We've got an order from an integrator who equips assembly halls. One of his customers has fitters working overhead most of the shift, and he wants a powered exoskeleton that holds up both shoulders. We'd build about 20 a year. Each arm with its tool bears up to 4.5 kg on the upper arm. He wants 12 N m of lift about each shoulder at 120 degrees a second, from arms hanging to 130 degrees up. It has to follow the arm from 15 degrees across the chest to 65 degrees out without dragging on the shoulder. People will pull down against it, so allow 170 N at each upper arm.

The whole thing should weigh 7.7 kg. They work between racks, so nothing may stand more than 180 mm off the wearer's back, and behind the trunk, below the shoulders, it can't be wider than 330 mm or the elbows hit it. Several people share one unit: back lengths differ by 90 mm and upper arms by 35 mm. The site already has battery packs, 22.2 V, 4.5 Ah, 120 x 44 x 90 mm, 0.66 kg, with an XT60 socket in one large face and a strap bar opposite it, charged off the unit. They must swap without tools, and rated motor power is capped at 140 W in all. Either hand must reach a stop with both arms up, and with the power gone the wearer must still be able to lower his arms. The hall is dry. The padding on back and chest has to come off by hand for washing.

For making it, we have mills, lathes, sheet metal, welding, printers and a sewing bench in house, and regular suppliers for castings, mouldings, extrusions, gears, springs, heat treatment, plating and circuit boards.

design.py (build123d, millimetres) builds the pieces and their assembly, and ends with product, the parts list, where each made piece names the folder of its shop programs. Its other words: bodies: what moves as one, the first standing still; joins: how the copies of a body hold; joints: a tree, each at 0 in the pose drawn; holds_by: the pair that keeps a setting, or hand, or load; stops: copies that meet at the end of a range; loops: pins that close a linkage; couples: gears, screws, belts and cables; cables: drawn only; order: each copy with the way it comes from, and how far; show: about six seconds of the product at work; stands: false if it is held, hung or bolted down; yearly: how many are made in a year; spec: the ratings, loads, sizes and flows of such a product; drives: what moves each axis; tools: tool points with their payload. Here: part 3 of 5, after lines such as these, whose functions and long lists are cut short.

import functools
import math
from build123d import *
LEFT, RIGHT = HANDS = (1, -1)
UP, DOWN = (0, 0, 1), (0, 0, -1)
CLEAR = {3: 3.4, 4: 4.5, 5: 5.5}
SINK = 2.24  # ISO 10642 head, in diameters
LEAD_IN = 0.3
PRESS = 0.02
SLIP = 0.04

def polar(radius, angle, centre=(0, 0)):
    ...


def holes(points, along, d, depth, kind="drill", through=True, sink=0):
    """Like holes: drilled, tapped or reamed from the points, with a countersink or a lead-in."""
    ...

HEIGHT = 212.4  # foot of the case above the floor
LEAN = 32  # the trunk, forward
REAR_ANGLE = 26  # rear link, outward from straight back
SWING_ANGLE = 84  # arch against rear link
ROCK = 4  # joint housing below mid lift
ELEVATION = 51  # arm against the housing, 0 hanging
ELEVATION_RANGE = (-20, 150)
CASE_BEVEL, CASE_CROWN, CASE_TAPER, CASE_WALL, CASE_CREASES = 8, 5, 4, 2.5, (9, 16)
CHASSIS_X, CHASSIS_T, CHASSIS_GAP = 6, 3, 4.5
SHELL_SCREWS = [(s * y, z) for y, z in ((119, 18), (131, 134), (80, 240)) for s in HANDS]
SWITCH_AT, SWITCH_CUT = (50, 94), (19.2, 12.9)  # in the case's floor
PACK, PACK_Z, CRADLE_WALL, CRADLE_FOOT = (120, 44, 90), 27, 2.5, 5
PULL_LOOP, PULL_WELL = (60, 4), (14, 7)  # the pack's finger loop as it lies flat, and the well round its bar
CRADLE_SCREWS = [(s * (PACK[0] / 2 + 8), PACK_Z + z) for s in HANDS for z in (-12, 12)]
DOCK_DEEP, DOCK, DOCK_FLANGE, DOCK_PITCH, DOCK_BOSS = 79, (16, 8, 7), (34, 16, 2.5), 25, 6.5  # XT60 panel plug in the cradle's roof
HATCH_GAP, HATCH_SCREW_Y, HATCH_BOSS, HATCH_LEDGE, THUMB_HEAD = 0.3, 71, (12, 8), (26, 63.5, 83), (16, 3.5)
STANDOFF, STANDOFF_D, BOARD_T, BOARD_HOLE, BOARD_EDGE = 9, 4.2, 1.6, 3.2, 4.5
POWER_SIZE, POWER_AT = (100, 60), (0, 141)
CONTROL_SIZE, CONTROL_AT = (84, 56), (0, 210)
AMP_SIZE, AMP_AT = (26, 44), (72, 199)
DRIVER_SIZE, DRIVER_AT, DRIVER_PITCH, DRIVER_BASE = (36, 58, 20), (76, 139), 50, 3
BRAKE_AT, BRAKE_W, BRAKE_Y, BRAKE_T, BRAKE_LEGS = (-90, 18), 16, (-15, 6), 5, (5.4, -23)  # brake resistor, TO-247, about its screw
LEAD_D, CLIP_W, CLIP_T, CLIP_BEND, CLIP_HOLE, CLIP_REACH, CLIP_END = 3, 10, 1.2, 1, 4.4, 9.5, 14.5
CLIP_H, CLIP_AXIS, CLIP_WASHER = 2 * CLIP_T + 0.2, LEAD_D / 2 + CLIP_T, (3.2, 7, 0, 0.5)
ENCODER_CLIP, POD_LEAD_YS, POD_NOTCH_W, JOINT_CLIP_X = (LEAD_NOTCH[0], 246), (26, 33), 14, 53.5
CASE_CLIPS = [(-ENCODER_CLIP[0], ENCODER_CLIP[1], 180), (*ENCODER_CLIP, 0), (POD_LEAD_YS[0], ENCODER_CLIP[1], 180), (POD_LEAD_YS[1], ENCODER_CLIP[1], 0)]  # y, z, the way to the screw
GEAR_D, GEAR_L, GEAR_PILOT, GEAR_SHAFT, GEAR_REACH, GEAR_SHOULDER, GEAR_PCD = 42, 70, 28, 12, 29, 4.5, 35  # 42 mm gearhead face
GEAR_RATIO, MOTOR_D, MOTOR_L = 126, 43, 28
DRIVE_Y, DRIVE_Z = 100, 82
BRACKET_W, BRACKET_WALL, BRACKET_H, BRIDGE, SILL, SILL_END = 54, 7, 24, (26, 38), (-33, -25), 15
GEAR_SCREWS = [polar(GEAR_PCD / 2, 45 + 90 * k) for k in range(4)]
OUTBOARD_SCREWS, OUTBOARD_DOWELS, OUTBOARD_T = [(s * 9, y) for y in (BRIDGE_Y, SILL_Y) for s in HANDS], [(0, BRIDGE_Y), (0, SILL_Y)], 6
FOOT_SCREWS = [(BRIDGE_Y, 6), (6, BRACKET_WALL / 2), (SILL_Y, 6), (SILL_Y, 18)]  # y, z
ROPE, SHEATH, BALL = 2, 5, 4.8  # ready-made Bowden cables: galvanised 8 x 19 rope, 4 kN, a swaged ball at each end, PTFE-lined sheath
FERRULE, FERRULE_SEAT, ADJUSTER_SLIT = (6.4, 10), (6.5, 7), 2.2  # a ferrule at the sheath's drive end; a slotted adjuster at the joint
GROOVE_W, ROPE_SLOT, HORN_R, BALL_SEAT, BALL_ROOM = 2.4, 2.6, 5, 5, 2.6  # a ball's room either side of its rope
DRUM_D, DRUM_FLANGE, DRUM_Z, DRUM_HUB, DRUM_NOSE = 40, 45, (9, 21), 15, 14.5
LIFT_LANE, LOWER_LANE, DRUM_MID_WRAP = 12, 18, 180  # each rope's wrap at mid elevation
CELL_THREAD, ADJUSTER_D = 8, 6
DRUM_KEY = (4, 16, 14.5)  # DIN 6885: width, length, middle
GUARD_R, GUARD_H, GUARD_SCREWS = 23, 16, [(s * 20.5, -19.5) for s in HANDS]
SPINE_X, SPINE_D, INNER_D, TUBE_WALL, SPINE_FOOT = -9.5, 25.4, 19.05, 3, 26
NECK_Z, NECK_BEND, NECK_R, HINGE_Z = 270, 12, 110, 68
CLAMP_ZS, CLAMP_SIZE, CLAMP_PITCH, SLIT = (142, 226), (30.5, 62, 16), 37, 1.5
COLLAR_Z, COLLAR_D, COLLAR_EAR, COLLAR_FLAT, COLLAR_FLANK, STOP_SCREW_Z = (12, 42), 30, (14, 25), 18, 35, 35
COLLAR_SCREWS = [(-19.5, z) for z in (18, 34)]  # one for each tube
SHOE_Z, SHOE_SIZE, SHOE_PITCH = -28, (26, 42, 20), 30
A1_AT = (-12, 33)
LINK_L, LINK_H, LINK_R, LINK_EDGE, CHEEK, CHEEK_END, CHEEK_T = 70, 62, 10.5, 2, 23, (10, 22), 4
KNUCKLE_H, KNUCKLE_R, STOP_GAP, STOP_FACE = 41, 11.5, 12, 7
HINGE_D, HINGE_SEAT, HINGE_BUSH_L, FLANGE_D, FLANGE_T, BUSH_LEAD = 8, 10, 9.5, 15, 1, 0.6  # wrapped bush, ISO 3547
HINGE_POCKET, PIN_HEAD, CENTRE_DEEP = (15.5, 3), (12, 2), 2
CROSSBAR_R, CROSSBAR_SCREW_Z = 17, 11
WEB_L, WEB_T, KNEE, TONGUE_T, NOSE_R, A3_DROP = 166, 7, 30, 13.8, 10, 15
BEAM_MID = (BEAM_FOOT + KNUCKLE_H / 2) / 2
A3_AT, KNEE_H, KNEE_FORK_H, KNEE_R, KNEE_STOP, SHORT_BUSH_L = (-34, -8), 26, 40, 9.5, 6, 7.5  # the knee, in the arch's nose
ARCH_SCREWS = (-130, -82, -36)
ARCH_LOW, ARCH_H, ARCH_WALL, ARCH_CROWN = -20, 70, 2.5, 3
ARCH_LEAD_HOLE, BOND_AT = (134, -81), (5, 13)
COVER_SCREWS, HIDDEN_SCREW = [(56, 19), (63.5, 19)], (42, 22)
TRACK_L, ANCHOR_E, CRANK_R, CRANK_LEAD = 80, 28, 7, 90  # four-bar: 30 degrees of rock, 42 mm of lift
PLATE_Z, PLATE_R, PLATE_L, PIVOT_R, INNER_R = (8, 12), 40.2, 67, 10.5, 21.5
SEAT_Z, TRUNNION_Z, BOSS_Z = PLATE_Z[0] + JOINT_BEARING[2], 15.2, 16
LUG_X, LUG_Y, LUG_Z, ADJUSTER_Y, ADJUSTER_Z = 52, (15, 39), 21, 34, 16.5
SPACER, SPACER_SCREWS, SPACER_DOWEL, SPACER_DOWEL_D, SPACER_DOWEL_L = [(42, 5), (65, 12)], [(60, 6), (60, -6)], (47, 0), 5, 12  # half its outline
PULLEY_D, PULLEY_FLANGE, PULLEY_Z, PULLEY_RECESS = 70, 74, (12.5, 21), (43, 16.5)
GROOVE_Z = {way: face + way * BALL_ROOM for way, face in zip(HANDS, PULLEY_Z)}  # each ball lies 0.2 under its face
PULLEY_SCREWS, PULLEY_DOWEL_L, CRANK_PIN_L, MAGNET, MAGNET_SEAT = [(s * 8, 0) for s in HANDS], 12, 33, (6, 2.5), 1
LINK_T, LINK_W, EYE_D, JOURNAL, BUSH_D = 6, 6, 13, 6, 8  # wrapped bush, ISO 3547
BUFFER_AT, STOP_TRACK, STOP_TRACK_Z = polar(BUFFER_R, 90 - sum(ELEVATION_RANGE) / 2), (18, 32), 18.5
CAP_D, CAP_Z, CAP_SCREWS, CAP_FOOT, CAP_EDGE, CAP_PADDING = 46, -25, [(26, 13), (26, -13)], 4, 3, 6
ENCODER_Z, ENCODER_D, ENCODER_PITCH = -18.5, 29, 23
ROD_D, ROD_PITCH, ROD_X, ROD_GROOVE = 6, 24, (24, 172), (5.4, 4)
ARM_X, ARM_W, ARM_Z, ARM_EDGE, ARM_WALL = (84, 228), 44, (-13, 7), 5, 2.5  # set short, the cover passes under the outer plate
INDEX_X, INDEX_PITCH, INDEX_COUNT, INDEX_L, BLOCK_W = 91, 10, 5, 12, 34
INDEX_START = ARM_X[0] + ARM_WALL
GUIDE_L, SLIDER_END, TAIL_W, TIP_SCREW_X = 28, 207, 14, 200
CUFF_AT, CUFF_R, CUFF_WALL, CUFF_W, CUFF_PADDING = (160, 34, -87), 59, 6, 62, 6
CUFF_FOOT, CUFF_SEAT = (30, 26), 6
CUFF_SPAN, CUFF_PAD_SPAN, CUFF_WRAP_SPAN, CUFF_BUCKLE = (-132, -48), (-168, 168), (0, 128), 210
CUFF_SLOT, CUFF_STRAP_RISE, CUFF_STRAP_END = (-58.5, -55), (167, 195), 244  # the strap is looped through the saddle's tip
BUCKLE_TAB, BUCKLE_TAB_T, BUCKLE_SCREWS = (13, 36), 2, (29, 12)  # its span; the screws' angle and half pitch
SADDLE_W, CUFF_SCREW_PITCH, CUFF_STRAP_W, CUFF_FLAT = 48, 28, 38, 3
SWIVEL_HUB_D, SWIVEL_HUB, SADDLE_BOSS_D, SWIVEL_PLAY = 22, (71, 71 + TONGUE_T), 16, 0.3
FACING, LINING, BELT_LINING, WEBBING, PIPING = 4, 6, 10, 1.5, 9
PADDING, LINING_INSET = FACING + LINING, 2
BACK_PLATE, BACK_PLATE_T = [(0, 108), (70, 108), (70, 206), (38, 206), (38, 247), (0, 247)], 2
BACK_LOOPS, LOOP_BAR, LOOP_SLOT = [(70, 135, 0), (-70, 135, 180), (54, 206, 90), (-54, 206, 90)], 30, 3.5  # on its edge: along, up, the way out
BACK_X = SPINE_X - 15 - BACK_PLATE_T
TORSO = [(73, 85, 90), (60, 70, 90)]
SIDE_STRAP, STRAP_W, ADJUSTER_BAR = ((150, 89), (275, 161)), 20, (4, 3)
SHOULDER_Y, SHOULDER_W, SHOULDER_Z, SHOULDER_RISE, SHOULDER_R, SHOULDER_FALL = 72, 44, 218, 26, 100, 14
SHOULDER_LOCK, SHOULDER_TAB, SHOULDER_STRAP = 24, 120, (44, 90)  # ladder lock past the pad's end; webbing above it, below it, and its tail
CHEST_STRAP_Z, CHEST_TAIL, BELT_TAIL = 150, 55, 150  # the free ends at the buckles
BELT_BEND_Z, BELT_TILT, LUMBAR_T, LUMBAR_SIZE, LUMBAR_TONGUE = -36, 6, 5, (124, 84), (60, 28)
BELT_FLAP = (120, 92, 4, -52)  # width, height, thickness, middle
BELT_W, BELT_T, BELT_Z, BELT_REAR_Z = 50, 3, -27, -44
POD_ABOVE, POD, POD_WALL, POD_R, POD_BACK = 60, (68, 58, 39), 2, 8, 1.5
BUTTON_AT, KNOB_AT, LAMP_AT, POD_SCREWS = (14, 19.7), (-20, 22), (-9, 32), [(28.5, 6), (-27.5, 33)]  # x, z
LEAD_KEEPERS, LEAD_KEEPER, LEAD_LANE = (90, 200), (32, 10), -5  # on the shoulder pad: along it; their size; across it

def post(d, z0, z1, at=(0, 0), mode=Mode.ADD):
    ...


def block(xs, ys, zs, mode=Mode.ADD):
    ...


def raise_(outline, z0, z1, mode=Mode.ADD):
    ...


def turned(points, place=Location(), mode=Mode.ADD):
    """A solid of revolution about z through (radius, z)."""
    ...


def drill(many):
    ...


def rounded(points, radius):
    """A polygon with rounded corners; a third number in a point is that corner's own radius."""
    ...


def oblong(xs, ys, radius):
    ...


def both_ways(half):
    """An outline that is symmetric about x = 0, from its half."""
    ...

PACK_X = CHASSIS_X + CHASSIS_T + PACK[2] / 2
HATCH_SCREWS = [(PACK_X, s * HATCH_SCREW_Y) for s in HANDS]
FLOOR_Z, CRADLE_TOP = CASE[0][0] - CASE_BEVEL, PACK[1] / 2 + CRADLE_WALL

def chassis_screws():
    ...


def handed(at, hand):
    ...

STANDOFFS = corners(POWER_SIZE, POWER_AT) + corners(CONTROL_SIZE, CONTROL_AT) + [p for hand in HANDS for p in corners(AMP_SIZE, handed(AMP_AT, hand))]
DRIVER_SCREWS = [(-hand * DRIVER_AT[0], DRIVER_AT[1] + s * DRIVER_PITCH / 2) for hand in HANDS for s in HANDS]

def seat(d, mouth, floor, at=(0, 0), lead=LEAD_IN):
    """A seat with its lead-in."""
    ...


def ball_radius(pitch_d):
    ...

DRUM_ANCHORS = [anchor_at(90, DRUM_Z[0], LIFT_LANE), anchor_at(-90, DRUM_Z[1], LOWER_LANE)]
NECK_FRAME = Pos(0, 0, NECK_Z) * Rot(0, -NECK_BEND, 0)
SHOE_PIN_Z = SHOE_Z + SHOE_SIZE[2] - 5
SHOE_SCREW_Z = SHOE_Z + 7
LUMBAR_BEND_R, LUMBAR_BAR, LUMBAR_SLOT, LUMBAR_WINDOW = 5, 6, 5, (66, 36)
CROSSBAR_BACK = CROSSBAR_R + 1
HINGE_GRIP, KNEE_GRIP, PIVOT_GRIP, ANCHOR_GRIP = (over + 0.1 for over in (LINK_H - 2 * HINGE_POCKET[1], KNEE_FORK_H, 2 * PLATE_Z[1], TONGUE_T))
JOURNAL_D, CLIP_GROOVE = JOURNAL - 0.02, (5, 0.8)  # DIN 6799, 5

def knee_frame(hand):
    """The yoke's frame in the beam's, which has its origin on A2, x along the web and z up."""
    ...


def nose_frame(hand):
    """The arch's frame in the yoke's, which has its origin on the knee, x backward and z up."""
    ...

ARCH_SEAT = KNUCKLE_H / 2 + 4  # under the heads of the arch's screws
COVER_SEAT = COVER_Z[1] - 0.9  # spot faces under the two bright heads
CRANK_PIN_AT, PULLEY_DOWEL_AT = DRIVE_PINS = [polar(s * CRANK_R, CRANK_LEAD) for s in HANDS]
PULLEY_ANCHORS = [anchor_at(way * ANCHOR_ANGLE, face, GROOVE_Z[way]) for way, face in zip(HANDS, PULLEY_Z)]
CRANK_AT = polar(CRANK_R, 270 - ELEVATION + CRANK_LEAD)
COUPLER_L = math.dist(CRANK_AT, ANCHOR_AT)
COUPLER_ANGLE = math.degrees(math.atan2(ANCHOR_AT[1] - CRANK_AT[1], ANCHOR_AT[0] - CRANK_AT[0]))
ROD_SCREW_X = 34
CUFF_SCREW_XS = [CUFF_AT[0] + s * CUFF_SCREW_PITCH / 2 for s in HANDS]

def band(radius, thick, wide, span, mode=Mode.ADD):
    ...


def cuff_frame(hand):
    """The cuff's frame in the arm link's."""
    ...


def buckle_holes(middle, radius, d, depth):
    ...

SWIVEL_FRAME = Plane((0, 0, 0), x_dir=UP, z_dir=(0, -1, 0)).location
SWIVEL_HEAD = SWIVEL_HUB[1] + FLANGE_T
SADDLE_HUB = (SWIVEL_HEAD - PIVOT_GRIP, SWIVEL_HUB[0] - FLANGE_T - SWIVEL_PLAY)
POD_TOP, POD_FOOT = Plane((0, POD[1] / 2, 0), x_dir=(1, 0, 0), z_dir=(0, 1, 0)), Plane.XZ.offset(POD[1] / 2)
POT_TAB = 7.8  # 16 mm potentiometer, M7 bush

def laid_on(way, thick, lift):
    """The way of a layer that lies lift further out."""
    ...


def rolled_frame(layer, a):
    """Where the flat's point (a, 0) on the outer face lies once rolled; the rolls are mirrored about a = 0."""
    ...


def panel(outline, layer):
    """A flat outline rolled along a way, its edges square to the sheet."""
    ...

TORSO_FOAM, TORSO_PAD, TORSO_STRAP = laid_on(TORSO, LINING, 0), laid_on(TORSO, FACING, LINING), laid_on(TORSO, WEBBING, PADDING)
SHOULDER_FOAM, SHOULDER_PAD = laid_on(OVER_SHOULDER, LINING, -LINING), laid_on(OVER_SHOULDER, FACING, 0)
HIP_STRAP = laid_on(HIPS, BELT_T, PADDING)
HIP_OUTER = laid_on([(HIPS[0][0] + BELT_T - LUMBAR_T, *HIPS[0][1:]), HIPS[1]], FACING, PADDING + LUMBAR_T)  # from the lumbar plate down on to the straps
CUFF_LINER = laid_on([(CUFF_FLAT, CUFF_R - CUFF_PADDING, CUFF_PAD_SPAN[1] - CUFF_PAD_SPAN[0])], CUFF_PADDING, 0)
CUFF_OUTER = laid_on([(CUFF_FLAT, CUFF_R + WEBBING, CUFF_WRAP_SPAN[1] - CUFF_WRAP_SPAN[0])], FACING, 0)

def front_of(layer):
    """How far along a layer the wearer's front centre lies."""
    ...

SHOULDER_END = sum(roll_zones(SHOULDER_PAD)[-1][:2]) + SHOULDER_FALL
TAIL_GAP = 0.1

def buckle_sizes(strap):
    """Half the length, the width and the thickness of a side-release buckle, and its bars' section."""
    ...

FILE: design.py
def make_buckle_half(strap, webbing, socket):
    reach, wide, thick, bar = buckle_sizes(strap)
    mouth, deep = reach - 14, reach - 9  # the socket ends, and its room for the prongs ends
    with BuildPart() as half:
        raise_(oblong((-mouth, reach) if socket else (-reach, -mouth), (-wide / 2, wide / 2), 3), -thick / 2, thick / 2)
        side = rounded(both_ways([(0, 0), (reach - 7, -thick / 2), (reach - bar, -bar / 2), (reach, -bar / 2), (reach, bar / 2), (reach - bar, bar / 2), (reach - 7, thick / 2), (0, 0)]), 0)
        extrude(side.moved(Plane.XZ.location), amount=wide, both=True, mode=Mode.INTERSECT)
        way = 1 if socket else -1
        block((way * (reach - bar), way * (reach - bar - 3.5)), (-strap / 2 - 0.5, strap / 2 + 0.5), (-thick, thick), Mode.SUBTRACT)
        room = thick / 2 - 1.5
        if socket:
            block((-mouth, deep), (2.5 - wide / 2, wide / 2 - 2.5), (-room, room), Mode.SUBTRACT)
            block((6 - mouth, deep - 3), (-wide, wide), (-room, room), Mode.SUBTRACT)
            for s in HANDS:  # bays for the fingers
                post(0.5 * wide, -thick, thick, ((deep - mouth) / 2 + 1.5, s * 0.62 * wide), Mode.SUBTRACT)
        else:
            for s in HANDS:
                prong = [(-mouth, wide / 2 - 6), (deep - 4, wide / 2 - 8), (deep - 4, wide / 2 - 4), (6.2 - mouth, wide / 2), (6.2 - mouth, wide / 2 - 2.7), (-mouth, wide / 2 - 2.7)]
                raise_(rounded([(x, s * y) for x, y in prong], 0), 0.2 - room, room - 0.2)
            lock, under = -reach - webbing - 1.5, -1.5 * webbing - TAIL_GAP  # the ladder-lock bar pinches the tail on the strap
            block((lock - 4, lock), (-wide / 2, wide / 2), (under - bar, under))
            for s in HANDS:
                block((lock - 4, 7 - reach), (s * (strap / 2 + 0.5), s * wide / 2), (under - bar, bar / 2))
    return half.part


def make_buckled_strap(layer, start, height, strap, tail=0):
    """Webbing that lies on a pad from start on and goes round a buckle's bar: sewn there, or reeved back with a free tail."""
    reach, _, _, bar = buckle_sizes(strap)
    thick, end = layer[1], front_of(layer) - reach
    ends, lift = [start, (end - thick / 2, height)], thick + TAIL_GAP
    lying = panel(rounded([(a, b - strap / 2) for a, b in ends] + [(a, b + strap / 2) for a, b in ends[::-1]], 0), layer)
    with BuildPart() as webbing:
        add(lying)
        with Locations(rolled_frame(layer, end) * Pos(bar / 2, height, thick / 2)):
            Box(bar + 2 * thick, strap, bar + 2 * thick)
            Box(bar, strap, bar, mode=Mode.SUBTRACT)
        if tail:
            over = laid_on(layer[0], thick, lift)
            root = front_of(over) - reach - thick / 2
            add(panel(oblong((root - tail, root), (height - strap / 2 + 0.5, height + strap / 2 - 0.5), 0), over).moved(Pos(0, 0, -lift)))
    return webbing.part


def make_chest_strap(tail=0):
    return make_buckled_strap(TORSO_STRAP, (front_of(TORSO_STRAP) - 85, CHEST_STRAP_Z), CHEST_STRAP_Z, STRAP_W, tail)


def make_belt_strap(tail=0):
    """Its rear end is looped round the bar beside the lumbar plate's slot."""
    edge = LUMBAR_SIZE[0] / 2
    with BuildPart() as strap:
        add(make_buckled_strap(HIP_STRAP, (edge, BELT_REAR_Z), BELT_Z, BELT_W, tail))
        with Locations((edge - LUMBAR_BAR / 2, BELT_REAR_Z, BELT_T - LUMBAR_T / 2)):
            Box(LUMBAR_BAR + 2, BELT_W, LUMBAR_T + 2)
            Box(LUMBAR_BAR, BELT_W, LUMBAR_T, mode=Mode.SUBTRACT)
    return strap.part


def looped_strap(bar_xs, bar_zs, *legs):
    """Webbing round a bar; a leg is how far it runs along x, and the z of its outer face."""
    across = (-STRAP_W / 2, STRAP_W / 2)
    with BuildPart() as strap:
        block((bar_xs[0] - WEBBING, bar_xs[1] + WEBBING), across, (bar_zs[0] - WEBBING, bar_zs[1] + WEBBING))
        for end, z in legs:
            block((sum(bar_xs) / 2, end), across, (z, z + WEBBING))
        block(bar_xs, across, bar_zs, Mode.SUBTRACT)
    return strap.part


def make_back_loop():
    """Its middle is sewn to the bare pad; its ends pass the plate's slot and edge, and close on each other behind it."""
    return looped_strap((-LOOP_BAR, 0), (0, BACK_PLATE_T), (-LOOP_BAR, -2 * WEBBING), (WEBBING, -2 * WEBBING))


def make_shoulder_tab():
    """Sewn over the pad's last 30 mm, on which seam the stop pod stands; the rest lies on hook and loop, so that the pod comes off for the wash."""
    face, straight, radius = 2 * WEBBING - FACING, SHOULDER_LOCK + SHOULDER_FALL, SHOULDER_R + FACING
    with BuildPart() as tab:
        add(looped_strap((-11, -7), (-ADJUSTER_BAR[1], 0), (-straight, face - WEBBING)))
        revolve(tab.faces().sort_by(Axis.X)[0], Axis((-straight, 0, face + radius), (0, 1, 0)), math.degrees((SHOULDER_TAB - SHOULDER_FALL) / radius))
    return tab.part


def make_lead_keeper():
    """Sewn to the shoulder pad at one end, and closed over the pod's two leads"""
    long, wide = LEAD_KEEPER
    with BuildPart() as keeper:
        block((-wide / 2, wide / 2), (-long / 2, long / 2), (0, WEBBING))
        block((-wide / 2, wide / 2), (-LEAD_D - 2, LEAD_D + 2), (0, LEAD_D + WEBBING))
        block((-wide, wide), (-LEAD_D - 0.5, LEAD_D + 0.5), (0, LEAD_D), Mode.SUBTRACT)
    return keeper.part


def make_battery_loop():
    """Sewn round the bar under the pack's socket; with the hatch off it opens for two fingers"""
    (long, high), (wide, thick) = PULL_LOOP, ADJUSTER_BAR
    with BuildPart() as loop:
        add(looped_strap((-wide / 2, wide / 2), (-thick, 0)))
        with BuildSketch(Plane.XZ):
            with Locations((long / 2, high / 2)):
                SlotOverall(long, high)
                SlotOverall(long - 2 * WEBBING, high - 2 * WEBBING, mode=Mode.SUBTRACT)
        extrude(amount=STRAP_W / 2, both=True)
    return loop.part


def make_shoulder_strap():
    """Sewn to the chest pad and reeved through the ladder lock, whose end bar pinches the tail; the tail hangs plumb."""
    sewn, tail, pinched = *SHOULDER_STRAP, 13
    with BuildPart() as strap:
        add(looped_strap([s * ADJUSTER_BAR[0] / 2 for s in (-1, 1)], (-ADJUSTER_BAR[1], 0), (sewn, WEBBING), (pinched, -TAIL_GAP)))
        with Locations(Pos(pinched - WEBBING, 0, WEBBING - 2 * TAIL_GAP) * Rot(0, LEAN, 0)):
            Box(tail, STRAP_W, WEBBING, align=(Align.MIN, Align.CENTER, Align.MAX))
    return strap.part


def make_strap_adjuster():
    wide, thick = ADJUSTER_BAR
    with BuildPart() as adjuster:
        raise_(oblong((-11, 11), (-STRAP_W / 2 - 4, STRAP_W / 2 + 4), 3), -thick, 0)
        for s in HANDS:
            block((s * wide / 2, s * 7), (-STRAP_W / 2 - 0.5, STRAP_W / 2 + 0.5), (-thick, 0), Mode.SUBTRACT)
    return adjuster.part


def make_cuff_strap():
    (leaves, meets), reeved = CUFF_STRAP_RISE, CUFF_R + CUFF_WALL + FACING
    with BuildPart() as strap:
        band(CUFF_R - WEBBING, CUFF_WALL + 2 * WEBBING, CUFF_STRAP_W, (CUFF_SLOT[1] - 1.5, CUFF_SPAN[1] + 1.5))
        band(CUFF_R, CUFF_WALL, CUFF_STRAP_W, (CUFF_SLOT[1], CUFF_SPAN[1]), Mode.SUBTRACT)
        band(CUFF_R, WEBBING, CUFF_STRAP_W, (CUFF_SPAN[1], leaves))
        raise_(rounded([polar(CUFF_R, leaves), polar(CUFF_R + WEBBING, leaves), polar(reeved + WEBBING, meets), polar(reeved, meets)], 0), -CUFF_STRAP_W / 2, CUFF_STRAP_W / 2)
        band(reeved, WEBBING, CUFF_STRAP_W, (meets, CUFF_STRAP_END))
    return strap.part


def make_cuff_buckle():
    inner = CUFF_R + CUFF_WALL
    with BuildPart() as buckle:
        band(inner - 3, 11, CUFF_STRAP_W + 8, (-14, 14))
        fillet(buckle.edges(), 2)
        block((inner + 6, inner + 12), (-8, 8), (-12, 12))  # the cam's lever
        band(inner + FACING, WEBBING, CUFF_STRAP_W + 1, (-20, 20), Mode.SUBTRACT)
        band(inner, BUCKLE_TAB_T, CUFF_STRAP_W, BUCKLE_TAB)
        drill(buckle_holes(0, inner + BUCKLE_TAB_T + 1, CLEAR[3], BUCKLE_TAB_T + 2))
    return buckle.part


# ---------------------------------------------------------------- bought: drives, sensors, switches


def make_gearhead_housing():
    with BuildPart() as housing:
        post(GEAR_D, -GEAR_L, 0)
        post(GEAR_PILOT - SLIP, 0, 2)
        post(34, 5 - GEAR_L, -20, mode=Mode.SUBTRACT)  # the ring gear
        post(15.1, -20, 2, mode=Mode.SUBTRACT)
        post(10, -GEAR_L, 5 - GEAR_L, mode=Mode.SUBTRACT)
        drill(holes([(*p, 0) for p in GEAR_SCREWS], DOWN, 4, 11))
    return housing.part


def make_gearhead_output():
    wide, long, z = DRUM_KEY
    with BuildPart() as output:
        post(GEAR_SHAFT, GEAR_SHOULDER, GEAR_REACH)
        chamfer(output.edges().sort_by(Axis.Z)[-1], 0.5)
        post(15, 14 - GEAR_L, GEAR_SHOULDER)
        for k in range(3):  # the three stages' carriers
            post(32, -21 - 12 * k, -31 - 12 * k)
        with BuildSketch(Plane.YZ.offset(GEAR_SHAFT / 2 - 2.5)):
            with Locations((0, z)):
                SlotOverall(long, wide, rotation=90)
        extrude(amount=3, mode=Mode.SUBTRACT)
    return output.part


def make_motor_stator():
    with BuildPart() as stator:
        post(MOTOR_D, 0, -3)
        post(13, -3, -24)
        with PolarLocations(12, 12):
            with Locations((0, 0, -16)):
                Box(11.5, 3.2, 14)  # wound teeth
        post(4.1, 0, -24, mode=Mode.SUBTRACT)
    return stator.part


def make_motor_encoder():
    with BuildPart() as board:
        post(MOTOR_D, -3, -4.6)
        block((0, 34), (-13, 13), (-3, -4.6))
        block((25, 34), (-11, 11), (-3, 5))  # socket for phases, Hall sensors and encoder
        post(13, -3, -4.6, mode=Mode.SUBTRACT)
    return board.part


def make_motor_rotor():
    with BuildPart() as rotor:
        post(MOTOR_D, -7, -MOTOR_L)
        chamfer(rotor.edges().sort_by(Axis.Z)[0], 1)
        post(36.6, -7, 2.5 - MOTOR_L, mode=Mode.SUBTRACT)
        post(4, 2.5 - MOTOR_L, 6)
        post(8, 6, 13.5)  # the sun pinion
    return rotor.part


def make_motor_driver():
    wide, long, high = DRIVER_SIZE
    with BuildPart() as driver:
        raise_(oblong((-wide / 2, wide / 2), (-long / 2, long / 2), 3), 0, DRIVER_BASE)
        raise_(oblong((-wide / 2, wide / 2), (8 - long / 2, long / 2 - 8), 2), DRIVER_BASE, high - 6)
        for y in (-14, 0, 14):  # sockets: motor, supply, command
            block((-12, 12), (y - 4, y + 4), (high - 6, high))
        drill(holes([(0, s * DRIVER_PITCH / 2, 0) for s in HANDS], UP, CLEAR[3], DRIVER_BASE))
    return driver.part


def make_battery():
    long, high, deep = PACK
    with BuildPart() as pack:
        raise_(oblong((-long / 2, long / 2), (-high / 2, high / 2), 9), 0, deep)
        with Locations((0, high / 2, DOCK_DEEP)):  # its socket
            Box(DOCK[0] + 0.2, 2 * DOCK[2] + 1, DOCK[1] + 0.2, mode=Mode.SUBTRACT)
        with Locations((0, -high / 2, DOCK_DEEP)):  # well and bar for the finger loop, in line with the socket
            Box(STRAP_W + 1, 2 * PULL_WELL[1], PULL_WELL[0], mode=Mode.SUBTRACT)
            Box(STRAP_W + 1, ADJUSTER_BAR[1], ADJUSTER_BAR[0], align=(Align.CENTER, Align.MIN, Align.CENTER))
    return pack.part


def make_brake_resistor():
    x, tip = BRAKE_LEGS
    with BuildPart() as resistor:
        block((-BRAKE_W / 2, BRAKE_W / 2), BRAKE_Y, (0, BRAKE_T))
        for s in HANDS:
            block((s * x - 0.6, s * x + 0.6), (tip, BRAKE_Y[0]), (BRAKE_T / 2 - 0.3, BRAKE_T / 2 + 0.3))
        post(CLEAR[3], 0, BRAKE_T, mode=Mode.SUBTRACT)
    return resistor.part


def make_battery_plug():
    with BuildPart() as dock:
        with BuildSketch():
            RectangleRounded(*DOCK_FLANGE[:2], 3)
            with Locations(*[(s * DOCK_PITCH / 2, 0) for s in HANDS]):
                Circle(2.4 / 2, mode=Mode.SUBTRACT)
        extrude(amount=DOCK_FLANGE[2])
        raise_(oblong(*[(-size / 2, size / 2) for size in DOCK[:2]], 1), -DOCK_BOSS - CRADLE_WALL - DOCK[2], 0)
    return dock.part


def hexagon(flats, z0, z1, mode=Mode.ADD):
    with BuildSketch() as outline:
        RegularPolygon(flats / 2, 6, major_radius=False)
    raise_(outline.sketch, z0, z1, mode)


CELL_H, CELL_SHANK, ADJUSTER_H, TENSIONER_H, ADJUSTER_THREAD, NUT_H, ROPE_BORE = 16, 9, 11, 24, 13, 3, 3


def hollow_shank(high):
    """The rope's ball passes the bore, and the sheath's ferrule stops on its mouth."""
    post(CELL_THREAD, -CELL_SHANK, 0)
    post(BALL_SEAT, -CELL_SHANK, high, mode=Mode.SUBTRACT)
    seat(FERRULE_SEAT[0], high, high - FERRULE_SEAT[1])


def make_load_cell():
    with BuildPart() as cell:
        hexagon(11, 0, 3)
        post(13, 3, CELL_H)
        hollow_shank(CELL_H)
    return cell.part


def make_sheath_stop():
    with BuildPart() as stop:
        post(12, 0, TENSIONER_H)
        chamfer(stop.edges().filter_by(GeomType.CIRCLE), 0.5)
        hollow_shank(TENSIONER_H)
    return stop.part


def make_barrel_adjuster():
    """The rope's ball passes the lock nut and the lug's M6 thread; the adjuster then goes on to the rope by its slit."""
    with BuildPart() as adjuster:
        post(8, 0, ADJUSTER_H)
        chamfer(adjuster.edges().filter_by(GeomType.CIRCLE), 0.5)
        post(ADJUSTER_D, -ADJUSTER_THREAD, 0)
        post(ROPE_BORE, -ADJUSTER_THREAD, ADJUSTER_H, mode=Mode.SUBTRACT)
        post(SHEATH + 0.4, ADJUSTER_H - 6, ADJUSTER_H, mode=Mode.SUBTRACT)
        block((-ADJUSTER_D, 0), (-ADJUSTER_SLIT / 2, ADJUSTER_SLIT / 2), (-ADJUSTER_THREAD, ADJUSTER_H), Mode.SUBTRACT)
    return adjuster.part


def make_sheath_ferrule():
    with BuildPart() as ferrule:
        post(FERRULE[0], 0, FERRULE[1])
        post(SHEATH, 2, FERRULE[1], mode=Mode.SUBTRACT)
        post(GROOVE_W, 0, FERRULE[1], mode=Mode.SUBTRACT)
    return ferrule.part


def make_rope_ball():
    with BuildPart() as ball:
        Sphere(BALL / 2)
        post(ROPE, -BALL, BALL, mode=Mode.SUBTRACT)
    return ball.part


def make_joint_encoder():
    with BuildPart() as encoder:
        post(ENCODER_D, -1, 0)
        block((-2.5, 2.5), (-2.2, 2.2), (0, 0.8))  # the chip, 1 mm from the magnet
        block((9, 13), (-4, 4), (0, 2.5))  # socket
        drill(holes([(0, s * ENCODER_PITCH / 2, 0) for s in HANDS], DOWN, 2.4, 1))
    return encoder.part


def make_earth_lug():
    with BuildPart() as lug:
        post(7, 0, 0.8)
        block((0, 7), (-1.5, 1.5), (0.5, 1.3))
        post(6, 0.8, 2, mode=Mode.SUBTRACT)
        with Locations(Pos(12, 0, 2.2) * Rot(0, 90, 0)):
            Cylinder(1.6, 12)
        post(3.2, 0, 2, mode=Mode.SUBTRACT)
    return lug.part


def make_main_switch():
    with BuildPart() as switch:
        block((-9.5, 9.5), (-6.35, 6.35), (-11, 0))
        block((-10.5, 10.5), (-7.5, 7.5), (0, 2))
        extrude(rounded([(-8.3, 2), (8.3, 2), (8.3, 5), (-8.3, 3)], 0).moved(Plane.XZ.location), amount=5, both=True)
        for s in HANDS:
            block((s * 3.1, s * 3.9), (-2.4, 2.4), (-17, -11))
    return switch.part


def make_potentiometer_body():
    with BuildPart() as body:
        post(16.5, -8.5, 0)
        post(7, 0, 7)
        block((-7, 7), (0, -12.5), (-3.3, -1.9))
        for x in (-5, 0, 5):  # lugs
            block((x - 1.1, x + 1.1), (0, -17.5), (-3.8, -3.3))
        block((POT_TAB - 0.4, POT_TAB + 0.4), (-1.2, 1.2), (-0.5, 1.5))
        post(6.1, -1.5, 7, mode=Mode.SUBTRACT)
    return body.part


def make_potentiometer_shaft():
    with BuildPart() as shaft:
        post(6, -1.5, 20)
        block((-3, 3), (1.5, 3), (10, 20), Mode.SUBTRACT)
    return shaft.part


def make_potentiometer_nut():
    with BuildPart() as nut:
        post(11.6, POD_WALL, POD_WALL + 0.5)  # its washer
        hexagon(10, POD_WALL + 0.5, POD_WALL + 2.5)
        post(7.06, 0, 7, mode=Mode.SUBTRACT)
    return nut.part


def make_assist_knob():
    with BuildPart() as knob:
        post(15, 7, 23)
        chamfer(knob.edges().sort_by(Axis.Z)[-1], 0.8)
        for k in range(18):
            post(1.8, 10, 23, polar(7.8, 20 * k), Mode.SUBTRACT)
        post(12, 7, 10, mode=Mode.SUBTRACT)
        add(make_potentiometer_shaft(), mode=Mode.SUBTRACT)
    return knob.part


def make_status_lamp():
    with BuildPart() as lamp:
        post(5, 0, 8.6)
        fillet(lamp.edges().sort_by(Axis.Z)[-1], 2.4)
        post(5.8, 0, 1)
        for s in HANDS:
            block((s * 1, s * 1.5), (-0.25, 0.25), (-4, 0))
    return lamp.part


def make_stop_button_body():
    with BuildPart() as body:
        post(20, 0, 5)
        fillet(body.edges().sort_by(Axis.Z)[-1], 1.2)
        post(16, -9.5, 0)
        post(14, -28, -9.5)
        for s in HANDS:
            block((-1.4, 1.4), (s * 4, s * 4.5), (-32, -28))
    return body.part


def make_stop_button_head():
    with BuildPart() as head:
        post(30, 9, 21)
        fillet(head.edges().sort_by(Axis.Z)[-1], 7)
        post(13, 5, 9)
    return head.part


# ---------------------------------------------------------------- bought: standard parts


@functools.cache
def make_screw(standard, d, length):
    with BuildPart() as screw:
        tip = 0.12 * d
        turned([(0, 0), (d / 2, 0), (d / 2, tip - length), (d / 2 - tip, -length), (0, -length)])
        if standard == "ISO4762":
            head = {3: 5.5, 4: 7, 5: 8.5}[d] / 2
            turned([(0, 0), (head, 0), (head, 0.9 * d), (head - 0.1 * d, d), (0, d)])
            hexagon({3: 2.5, 4: 3, 5: 4}[d], 0.45 * d, d, Mode.SUBTRACT)
        elif standard == "ISO7380":
            with BuildSketch(Plane.XZ):
                with BuildLine():
                    Polyline((0.38 * d, 0.55 * d), (0, 0.55 * d), (0, 0), (0.95 * d, 0), (0.95 * d, 0.08 * d))
                    ThreePointArc((0.95 * d, 0.08 * d), (0.7 * d, 0.37 * d), (0.38 * d, 0.55 * d))
                make_face()
            revolve(axis=Axis.Z)
            hexagon(0.5 * d + 0.5, 0.2 * d, d, Mode.SUBTRACT)
        elif standard == "ISO10642":
            turned([(0, 0), (SINK * d / 2, 0), (d / 2, (1 - SINK) * d / 2), (0, (1 - SINK) * d / 2)])
            hexagon(0.5 * d + 0.5, -0.44 * d, 0, Mode.SUBTRACT)
        elif standard == "ISO4026":
            hexagon(d / 2, -0.48 * d, 0, Mode.SUBTRACT)
        else:  # pan head, cross recess
            turned([(0, 0), (0.95 * d, 0), (0.95 * d, 0.48 * d), (0.64 * d, 0.83 * d), (0, 0.83 * d)])
            with Locations(Rot(0, 0, 0), Rot(0, 0, 90)):
                block((-d / 2, d / 2), (-0.25, 0.25), (0.4 * d, d), Mode.SUBTRACT)
    return screw.part


def make_thumb_screw():
    with BuildPart() as screw:
        post(THUMB_HEAD[0], 0, THUMB_HEAD[1])  # knurled
        chamfer(screw.edges().filter_by(GeomType.CIRCLE), 0.4)
        post(4, -10, 0)
    return screw.part


def make_ring(bore, outside, z0, z1):
    with BuildPart() as ring:
        post(outside, z0, z1)
        if bore:
            post(bore, z0, z1, mode=Mode.SUBTRACT)
    return ring.part

def make_dowel(d, length):
    with BuildPart() as dowel:
        post(d, 0, length)
        chamfer(dowel.edges().filter_by(GeomType.CIRCLE), LEAD_IN)
    return dowel.part


def race(bearing):
    """The inner ring's outside diameter."""
    return round(bearing[0] + 0.32 * (bearing[1] - bearing[0]), 1)


def make_hinge_bush(long):
    with BuildPart() as bush:
        post(HINGE_SEAT, FLANGE_T - long, FLANGE_T)
        chamfer(bush.edges().filter_by(GeomType.CIRCLE).sort_by(Axis.Z)[0], BUSH_LEAD, BUSH_LEAD * math.tan(math.radians(20)), reference=bush.faces().filter_by(GeomType.CYLINDER)[0])
        post(FLANGE_D, 0, FLANGE_T)
        post(HINGE_D, -long, long, mode=Mode.SUBTRACT)
        fillet(bush.edges().filter_by(GeomType.CIRCLE).group_by(Axis.Z)[-1].sort_by(SortBy.RADIUS)[0], 0.9 * FLANGE_T)  # the bend
        block((-0.09, 0.09), (0, -FLANGE_D), (-long, long), Mode.SUBTRACT)  # the strip's joint
    return bush.part


def make_lead_clip():
    loop, bend, upper = (LEAD_D + CLIP_T) / 2, CLIP_BEND + CLIP_T / 2, CLIP_H - CLIP_T / 2
    fall = math.degrees(math.asin((CLIP_AXIS - upper - bend) / (loop + bend)))
    knee = polar(loop + bend, fall)[0]
    with BuildPart() as clip:
        with BuildLine(Plane.XZ) as path:
            Line((CLIP_END, CLIP_T / 2), (0, CLIP_T / 2))
            CenterArc((0, CLIP_AXIS), loop, -90, -270 - fall)
            CenterArc((knee, upper + bend), bend, 180 - fall, 90 + fall)
            Line((knee, upper), (CLIP_END, upper))
        with BuildSketch(Plane((CLIP_END, 0, CLIP_T / 2), x_dir=(0, 1, 0), z_dir=(-1, 0, 0))):
            Rectangle(CLIP_W, CLIP_T)
        sweep(path=path.line)
        post(CLIP_HOLE, 0, CLIP_H, (CLIP_REACH, 0), Mode.SUBTRACT)
        fillet(clip.edges().filter_by(Axis.Z).group_by(Axis.X)[-1], 0.4 * CLIP_W)
    return clip.part


def make_nut(d, flats, high):
    with BuildPart() as nut:
        hexagon(flats, 0, high)
        post(d, 0, high, mode=Mode.SUBTRACT)
    return nut.part


def make_tube_plug():
    bore = SPINE_D - 2 * TUBE_WALL
    with BuildPart() as plug:
        post(SPINE_D, 0, 3)
        fillet(plug.edges().sort_by(Axis.Z)[-1], 2)
        post(bore - 2, -6, 0)
        for z in (-2, -4, -6):  # barbed ribs, 0.8 larger when free; drawn as they lie folded back in the tube
            turned([(0, z), (bore / 2 - 1, z), (bore / 2 + 2 * PRESS, z + 0.5), (bore / 2 + 2 * PRESS, z + 1.5), (0, z + 1.5)])
        post(bore - 5, -6, 0, mode=Mode.SUBTRACT)
    return plug.part


def make_key(key):
    wide, long, _ = key
    with BuildPart() as piece:
        with BuildSketch():
            SlotOverall(long, wide)
        extrude(amount=wide)
        chamfer(piece.faces().sort_by(Axis.Z)[0].edges() + piece.faces().sort_by(Axis.Z)[-1].edges(), 0.2)
    return piece.part


def make_circlip(groove, thick, back, lug):
    with BuildPart() as ring:
        post(groove + 1.6 * back, 0, thick, (0, 0.2 * back))
        block((-1.4 * lug, 1.4 * lug), (-0.3 * groove, -groove), (0, thick))
        post(groove + 2 * lug, 0, thick, mode=Mode.INTERSECT)
        post(groove, 0, thick, mode=Mode.SUBTRACT)
        block((-0.3 * lug, 0.3 * lug), (0, -groove), (0, thick), Mode.SUBTRACT)
        for s in HANDS:
            post(0.4 * lug, 0, thick, (s * 0.8 * lug, -math.sqrt((groove / 2 + lug / 2) ** 2 - (0.8 * lug) ** 2)), Mode.SUBTRACT)
    return ring.part


def make_e_clip():
    with BuildPart() as clip:
        post(11, 0, 0.7)
        post(CLIP_GROOVE[0], 0, 0.7, mode=Mode.SUBTRACT)
        block((0, 6), (-2.05, 2.05), (0, 0.7), Mode.SUBTRACT)
    return clip.part


# ---------------------------------------------------------------- frames

TRUNK = Pos(0, 0, HEIGHT) * Rot(0, -LEAN, 0)
CHASSIS = TRUNK * Plane.YZ.offset(CHASSIS_X).location
SPINE = TRUNK * Pos(SPINE_X, 0, 0)
NECK = SPINE * NECK_FRAME * Pos(0, 0, HINGE_Z)
FLIP = Rot(180, 0, 0)
TURN_OVER = {LEFT: Location(), RIGHT: FLIP}  # pieces that serve both sides, upside down on the right
DRIVE = {h: TRUNK * Pos(CHASSIS_X + CHASSIS_T + BRACKET_W / 2, -h * DRIVE_Y, DRIVE_Z) * Rot(h * 90, 0, 0) for h in HANDS}
REAR = {h: NECK * Pos(A1_AT[0], -h * A1_AT[1], 0) * Rot(0, 0, -h * REAR_ANGLE) for h in HANDS}
BEAM = {h: REAR[h] * Pos(LINK_L, 0, 0) * Rot(0, 0, h * SWING_ANGLE) for h in HANDS}
YOKE = {h: BEAM[h] * knee_frame(h) for h in HANDS}
ARCH = {h: YOKE[h] * nose_frame(h) for h in HANDS}
JOINT = {h: ARCH[h] * Rot(0, 0, h * ROCK) * Pos(-TRACK_L, 0, 0) for h in HANDS}
ARM = {h: JOINT[h] * Rot(0, 0, h * (270 - ELEVATION)) for h in HANDS}
COUPLER = {h: JOINT[h] * Pos(CRANK_AT[0], h * CRANK_AT[1], -LINK_T / 2) * Rot(0, 0, h * COUPLER_ANGLE) for h in HANDS}
CUFF = {h: ARM[h] * cuff_frame(h) for h in HANDS}
SWIVEL = {h: CUFF[h] * SWIVEL_FRAME for h in HANDS}
DRUM_WRAP = {way: DRUM_MID_WRAP + way * (ELEVATION - sum(ELEVATION_RANGE) / 2) * PULLEY_D / DRUM_D for way in HANDS}  # lifting and lowering
DRUM = {h: DRIVE[h] * Rot(0, 0, -h * DRUM_WRAP[1] - DRUM_ANCHORS[0][0]) for h in HANDS}
ON_WEARER = Plane((0, 0, 0), x_dir=(0, -1, 0), z_dir=(-1, 0, 0)).location
VEST = TRUNK * Pos(BACK_X, 0, 0) * ON_WEARER
LUMBAR = SPINE * Pos(-SHOE_SIZE[0] / 2, 0, BELT_BEND_Z) * ON_WEARER
BELT = LUMBAR * Pos(0, 0, LUMBAR_T + LUMBAR_BEND_R) * Rot(-BELT_TILT, 0, 0) * Pos(0, 0, -LUMBAR_BEND_R)
FLOOR = TRUNK * Pos(0, 0, FLOOR_Z)
DOCKING = CHASSIS * Pos(0, PACK_Z + CRADLE_TOP + DOCK_BOSS, CHASSIS_T + DOCK_DEEP) * Rot(-90, 0, 0)
BRAKE = CHASSIS * Pos(*BRAKE_AT, CHASSIS_T) * Rot(0, 0, 180)
BACKING = VEST * Pos(0, 0, -BACK_PLATE_T)
BOARD_Z = CHASSIS_T + STANDOFF


def on(frame, layer, a=0, b=0, z=0):
    """A place on a layer of the harness."""
    return frame * Pos(0, 0, PADDING - layer[1] - layer[2]) * rolled_frame(layer, a) * Pos(0, b, z)


def round_cuff(layer, angle):
    return Rot(0, 0, angle) * Plane((layer[0][0][1] + layer[1], -CUFF_FLAT, 0), x_dir=(0, 1, 0), z_dir=(-1, 0, 0)).location


def facing(at, way=UP):
    return Plane(at, z_dir=way).location


def sides(frames, *points, way=UP, turn=0):
    """Places in a left frame and, mirrored, in the right one."""
    return [frames[h] * facing((x, h * y, z), (way[0], h * way[1], way[2])) * Rot(0, 0, h * turn) for h in HANDS for x, y, z in points]


def pair(frames, local=Location()):
    return [frames[h] * local for h in HANDS]


def balls(frames, pitch_d, anchors, lanes):
    """The ropes' balls, each drawn up against the mouth of its slot."""
    drawn = math.sqrt(BALL_SEAT**2 - ROPE_SLOT**2) / 2 - math.sqrt(BALL**2 - ROPE_SLOT**2) / 2
    return [frames[h] * Rot(0, 0, anchor[0]) * facing((ball_radius(pitch_d) + drawn, 0, z), (1, 0, 0)) for h in HANDS for anchor, z in zip(anchors, lanes)]


CHEST_BUCKLE = on(VEST, TORSO_STRAP, front_of(TORSO_STRAP), CHEST_STRAP_Z, WEBBING / 2)
BELT_BUCKLE = on(BELT, HIP_STRAP, front_of(HIP_STRAP), BELT_Z, BELT_T / 2)
FLANK_Y = TORSO[0][0] + TORSO[0][1] + PADDING + WEBBING
SHOULDERS = [TRUNK * Plane((BACK_X + FACING, -h * SHOULDER_Y, SHOULDER_Z), x_dir=UP, z_dir=(-1, 0, 0)).location for h in HANDS]
SHOULDER_LOCKS = [frame * rolled_frame(SHOULDER_PAD, SHOULDER_END + SHOULDER_LOCK) * Pos(0, 0, FACING - 2 * WEBBING) for frame in SHOULDERS]
STOP_POD = SHOULDERS[1] * rolled_frame(SHOULDER_PAD, SHOULDER_END - POD_ABOVE) * Plane((0, 0, -WEBBING), x_dir=(0, -1, 0), z_dir=DOWN).location
BUTTON, KNOB, LAMP = (STOP_POD * POD_TOP.location * Pos(x, -z, -POD_WALL) * Rot(0, 0, 180) for x, z in (BUTTON_AT, KNOB_AT, LAMP_AT))
HINGES = [(0, 0), (LINK_L, 0)]
CLIPS = {
    "Case": [CHASSIS * Pos(y, z, CHASSIS_T) * Rot(0, 0, way) for y, z, way in CASE_CLIPS],
    "Joint": [JOINT[h] * Plane((JOINT_CLIP_X, h * CLIP_REACH, -PLATE_Z[1]), x_dir=(0, -h, 0), z_dir=DOWN).location for h in HANDS],
}
BUCKLE_SEATS = [CUFF[h] * facing(hole["at"], hole["along"]) * FLIP for h in HANDS for hole in buckle_holes(CUFF_BUCKLE, CUFF_R + CUFF_WALL, 4, CUFF_WALL)]
JOINT_BEARINGS = [JOINT[h] * facing((0, 0, s * PLATE_Z[0]), (0, 0, s)) for h in HANDS for s in HANDS]
SHEATH_ENDS = [(PLATE_L, s * ADJUSTER_Y, ADJUSTER_Z) for s in HANDS]
MOTORS = pair(DRIVE, Pos(0, 0, -GEAR_L))
FLAP = on(BELT, HIP_OUTER, 0, BELT_FLAP[3], -BELT_FLAP[2])
X, Y = (1, 0, 0), (0, 1, 0)

PLACES = {
    "Chassis plate": [CHASSIS],
    "Back shell": [TRUNK],
    "Shell insert": [CHASSIS * facing((*p, CHASSIS_T), DOWN) for p in SHELL_SCREWS],
    "Shell screw": [CHASSIS * facing((*p, 0), DOWN) for p in SHELL_SCREWS],
    "Battery": [CHASSIS * Pos(0, PACK_Z, CHASSIS_T)],
    "Battery loop": [TRUNK * Plane((CHASSIS_X + CHASSIS_T + DOCK_DEEP, 0, PACK_Z - PACK[1] / 2), x_dir=(-1, 0, 0), z_dir=DOWN).location],
    "Battery cradle": [CHASSIS * Pos(0, PACK_Z, CHASSIS_T)],
    "Cradle screw": [CHASSIS * Pos(*p, CHASSIS_T + CRADLE_FOOT) for p in CRADLE_SCREWS],
    "Standoff": [CHASSIS * Pos(*p) for p in STANDOFFS],
    "Board screw": [CHASSIS * Pos(*p, BOARD_Z + BOARD_T) for p in STANDOFFS],
    "Power board": [CHASSIS * Pos(*POWER_AT, BOARD_Z)],
    "Controller board": [CHASSIS * Pos(*CONTROL_AT, BOARD_Z)],
    "Amplifier board": [CHASSIS * Pos(*handed(AMP_AT, h), BOARD_Z) for h in HANDS],
    "Motor driver": [CHASSIS * Pos(*handed(DRIVER_AT, h), CHASSIS_T) for h in HANDS],
    "Driver screw": [CHASSIS * Pos(*p, CHASSIS_T + DRIVER_BASE) for p in DRIVER_SCREWS],
    "Brake resistor": [BRAKE],
    "Resistor screw": [BRAKE * Pos(0, 0, BRAKE_T)],
    **{f"{where} clip": frames for where, frames in CLIPS.items()},
    **{f"{where} clip washer": [frame * Pos(CLIP_REACH, 0, CLIP_H) for frame in frames] for where, frames in CLIPS.items()},
    **{f"{where} clip screw": [frame * Pos(CLIP_REACH, 0, CLIP_H + CLIP_WASHER[-1]) for frame in frames] for where, frames in CLIPS.items()},
    "Main switch": [FLOOR * Pos(*SWITCH_AT) * FLIP],
    "Battery plug": [DOCKING],
    "Plug screw": [DOCKING * Pos(s * DOCK_PITCH / 2, 0, DOCK_FLANGE[2]) for s in HANDS],
    "Battery hatch": [FLOOR * Pos(PACK_X, 0)],
    "Hatch insert": [FLOOR * Pos(*p, CASE_WALL) * FLIP for p in HATCH_SCREWS],
    "Hatch screw": [FLOOR * Pos(*p) * FLIP for p in HATCH_SCREWS],
    "Left drive bracket": [DRIVE[LEFT]],
    "Right drive bracket": [DRIVE[RIGHT]],
    "Bracket screw": sides(DRIVE, *[(-BRACKET_W / 2 - CHASSIS_T, y, z) for y, z in FOOT_SCREWS], way=(-1, 0, 0)),
    "Gearhead housing": pair(DRIVE),
    "Gearhead output": pair(DRUM),
    "Motor stator": MOTORS,
    "Motor encoder": MOTORS,
    "Motor rotor": MOTORS,
    "Gearhead screw": sides(DRIVE, *[(*p, BRACKET_WALL) for p in GEAR_SCREWS]),
    "Drum key": pair(DRUM, Pos(GEAR_SHAFT / 2 - 2.5, 0, DRUM_KEY[2]) * Rot(0, 90, 0)),
    "Drum": pair(DRUM),
    "Drum ball": balls(DRUM, DRUM_D, DRUM_ANCHORS, (LIFT_LANE, LOWER_LANE)),
    "Rope guard": [DRIVE[h] * Pos(0, 0, BRACKET_WALL) * Rot(0, 0, 90 - h * 90) for h in HANDS],
    "Guard screw": sides(DRIVE, *[(*p, 0) for p in GUARD_SCREWS], way=DOWN),
    "Bearing plate": [DRIVE[h] * Pos(0, 0, BRACKET_H) * Rot(0, 0, 90 - h * 90) for h in HANDS],
    "Bearing plate dowel": sides(DRIVE, *[(*p, BRACKET_H - 7) for p in OUTBOARD_DOWELS]),
    "Bearing plate screw": sides(DRIVE, *[(*p, BRACKET_H + OUTBOARD_T) for p in OUTBOARD_SCREWS]),
    "Drum bearing outer": pair(DRIVE, Pos(0, 0, BRACKET_H)),
    "Drum bearing inner": pair(DRIVE, Pos(0, 0, BRACKET_H)),
    "Load cell": sides(DRIVE, (DRUM_D / 2, BRIDGE[1], LIFT_LANE), way=Y),
    "Sheath stop": sides(DRIVE, (-DRUM_D / 2, BRIDGE[1], LOWER_LANE), way=Y),
    "Sheath ferrule": sides(DRIVE, *[(s * DRUM_D / 2, BRIDGE[1] + high - FERRULE_SEAT[1], lane) for s, high, lane in zip(HANDS, (CELL_H, TENSIONER_H), (LIFT_LANE, LOWER_LANE))], way=Y),
    "Spine tube": [SPINE],
    "Spine clamp": [SPINE * Pos(0, 0, z) for z in CLAMP_ZS],
    "Clamp screw": [CHASSIS * Pos(*p, CHASSIS_T) for p in chassis_screws()[1]],
    "Spine collar": [SPINE],
    "Collar screw": [SPINE * facing((-COLLAR_EAR[0] / 2, *p), (-1, 0, 0)) for p in COLLAR_SCREWS],
    "Spine stop screw": [SPINE * facing((0, COLLAR_FLAT, STOP_SCREW_Z), Y)],
    "Inner tube": [SPINE],
    "Belt bracket": [SPINE],
    "Bracket pin": [SPINE * facing((0, -20, SHOE_PIN_Z), Y)],
    "Lumbar plate": [LUMBAR],
    "Lumbar screw": [LUMBAR * Pos(s * SHOE_PITCH / 2, SHOE_SCREW_Z - BELT_BEND_Z, LUMBAR_T) for s in HANDS],
    "Crossbar": [NECK],
    "Tube plug": [NECK * Pos(0, 0, KNUCKLE_H / 2)],
    "Crossbar screw": [NECK * facing((CROSSBAR_BACK, 0, s * CROSSBAR_SCREW_Z), X) for s in HANDS],
    "Rear link": [REAR[h] * TURN_OVER[h] for h in HANDS],
    "Hinge bush": [REAR[h] * facing((*at, s * KNUCKLE_H / 2), (0, 0, s)) for h in HANDS for at in HINGES for s in HANDS],
    "Hinge pin": sides(REAR, *[(*at, LINK_H / 2 - HINGE_POCKET[1]) for at in HINGES]),
    "Hinge circlip": sides(REAR, *[(*at, LINK_H / 2 - HINGE_POCKET[1] - HINGE_GRIP) for at in HINGES], way=DOWN),
    "Left arch beam": [BEAM[LEFT]],
    "Right arch beam": [BEAM[RIGHT]],
    "Left arch cover": [ARCH[LEFT]],
    "Right arch cover": [ARCH[RIGHT]],
    "Arch screw": sides(BEAM, *[(x, 0, ARCH_SEAT) for x in ARCH_SCREWS]),
    "Arch foot screw": sides(BEAM, (ARCH_SCREWS[-1], 0, ARCH_LOW - A3_DROP), way=DOWN),
    "Pivot bush": [ARCH[h] * facing((0, 0, s * TONGUE_T / 2), (0, 0, s)) for h in HANDS for s in HANDS],
    "Left yoke": [YOKE[LEFT]],
    "Right yoke": [YOKE[RIGHT]],
    "Knee bush": [YOKE[h] * facing((0, 0, BEAM_MID + s * KNEE_H / 2), (0, 0, s)) for h in HANDS for s in HANDS],
    "Knee pin": pair(YOKE, Pos(0, 0, BEAM_MID + KNEE_FORK_H / 2)),
    "Knee circlip": sides(YOKE, (0, 0, BEAM_MID + KNEE_FORK_H / 2 - KNEE_GRIP), way=DOWN),
    "Anchor stud": sides(ARCH, (0, ANCHOR_E, TONGUE_T / 2)),
    "Bond screw": sides(ARCH, (*BOND_AT, TONGUE_T / 2)),
    "Anchor clip": sides(ARCH, (0, ANCHOR_E, TONGUE_T / 2 - ANCHOR_GRIP - 0.7)),
    "Pivot pin": pair(JOINT, Pos(TRACK_L, 0, PLATE_Z[1])),
    "Pivot circlip": sides(JOINT, (TRACK_L, 0, PLATE_Z[1] - PIVOT_GRIP), way=DOWN),
    "Outer plate": pair(JOINT),
    "Inner plate": pair(JOINT),
    "Plate screw": sides(JOINT, *[(*p, PLATE_Z[1]) for p in SPACER_SCREWS]),
    "Plate dowel": sides(JOINT, (*SPACER_DOWEL, PLATE_Z[1] - SPACER_DOWEL_L)),
    "Stop pin": sides(JOINT, (*BUFFER_AT, PLATE_Z[0])),
    "Stop buffer": sides(JOINT, (*BUFFER_AT, PLATE_Z[1])),
    "Joint bearing outer": JOINT_BEARINGS,
    "Joint bearing inner": JOINT_BEARINGS,
    "Barrel adjuster": sides(JOINT, *[(x + NUT_H, y, z) for x, y, z in SHEATH_ENDS], way=X),
    "Adjuster nut": [JOINT[h] * Pos(x, h * y, z) * Rot(0, 90, 0) * Rot(0, 0, 30) for h in HANDS for x, y, z in SHEATH_ENDS],
    "Left joint cover": [JOINT[LEFT]],
    "Right joint cover": [JOINT[RIGHT]],
    "Cover screw": sides(JOINT, (*COVER_SCREWS[0], COVER_SEAT), (*COVER_SCREWS[1], COVER_SEAT + 0.8)),
    "Earth lug": sides(JOINT, (*COVER_SCREWS[1], COVER_SEAT)),
    "Cover insert": sides(JOINT, (HIDDEN_SCREW[0], -HIDDEN_SCREW[1], PLATE_Z[1]), way=DOWN),
    "Hidden cover screw": sides(JOINT, (HIDDEN_SCREW[0], -HIDDEN_SCREW[1], PLATE_Z[0]), way=DOWN),
    "Encoder cap": pair(JOINT),
    "Cap pad": pair(JOINT, Pos(0, 0, CAP_Z) * FLIP),
    "Cap screw": sides(JOINT, *[(*p, -PLATE_Z[1] - CAP_FOOT) for p in CAP_SCREWS], way=DOWN),
    "Joint encoder": pair(JOINT, Pos(0, 0, ENCODER_Z)),
    "Encoder screw": sides(JOINT, *[(0, s * ENCODER_PITCH / 2, ENCODER_Z) for s in HANDS]),
    "Encoder magnet": pair(ARM, Pos(0, 0, MAGNET_SEAT - TRUNNION_Z - MAGNET[1])),
    "Joint pulley": pair(ARM),
    "Pulley ball": balls(ARM, PULLEY_D, PULLEY_ANCHORS, GROOVE_Z.values()),
    "Pulley screw": sides(ARM, *[(*p, PULLEY_Z[1]) for p in PULLEY_SCREWS]),
    "Pulley dowel": sides(ARM, (*PULLEY_DOWEL_AT, PULLEY_Z[1] - PULLEY_DOWEL_L)),
    "Crank pin": sides(ARM, (*CRANK_PIN_AT, PULLEY_Z[1] - CRANK_PIN_L)),
    "Tracking link": pair(COUPLER),
    "Link bush": sides(COUPLER, (0, 0, 0), (COUPLER_L, 0, 0)),
    "Rod holder": [ARM[h] * TURN_OVER[h] for h in HANDS],
    "Arm rod": sides(ARM, *[(ROD_X[0], s * ROD_PITCH / 2, 0) for s in HANDS], way=X),
    "Rod screw": [ARM[h] * facing((ROD_SCREW_X, s * ((ROD_PITCH + ROD_GROOVE[0]) / 2 + 4), 0), (0, s, 0)) for h in HANDS for s in HANDS],
    "Index block": pair(ARM),
    "Block screw": sides(ARM, *[(INDEX_START + INDEX_L / 2, s * ROD_PITCH / 2, -ROD_D / 2 - 4) for s in HANDS], way=DOWN),
    "Index screw": pair(ARM, Pos(INDEX_X, 0, ARM_Z[1])),
    "Cuff slider": pair(ARM),
    "Arm cover": pair(ARM),
    "Arm cover back": pair(ARM, FLIP),
    "Tip screw": pair(ARM, Pos(TIP_SCREW_X, 0, ARM_Z[1])),
    "Left cuff shell": [ARM[LEFT]],
    "Right cuff shell": [ARM[RIGHT]],
    "Cuff screw": sides(ARM, *[(x, 0, ARM_Z[0] - CUFF_SEAT) for x in CUFF_SCREW_XS], way=DOWN),
    "Swivel bush": [SWIVEL[h] * facing((0, 0, z), way) for h in HANDS for z, way in zip(SWIVEL_HUB, (DOWN, UP))],
    "Swivel pin": pair(SWIVEL, Pos(0, 0, SWIVEL_HEAD)),
    "Swivel circlip": pair(SWIVEL, facing((0, 0, SADDLE_HUB[0]), DOWN)),
    "Cuff saddle": pair(CUFF),
    "Cuff pad": pair(CUFF, round_cuff(CUFF_LINER, CUFF_PAD_SPAN[0])),
    "Cuff wrap": pair(CUFF, round_cuff(CUFF_OUTER, CUFF_WRAP_SPAN[0])),
    "Cuff wrap piping": pair(CUFF, round_cuff(CUFF_OUTER, CUFF_WRAP_SPAN[0])),
    "Cuff strap": pair(CUFF),
    "Cuff buckle": pair(CUFF, Rot(0, 0, CUFF_BUCKLE)),
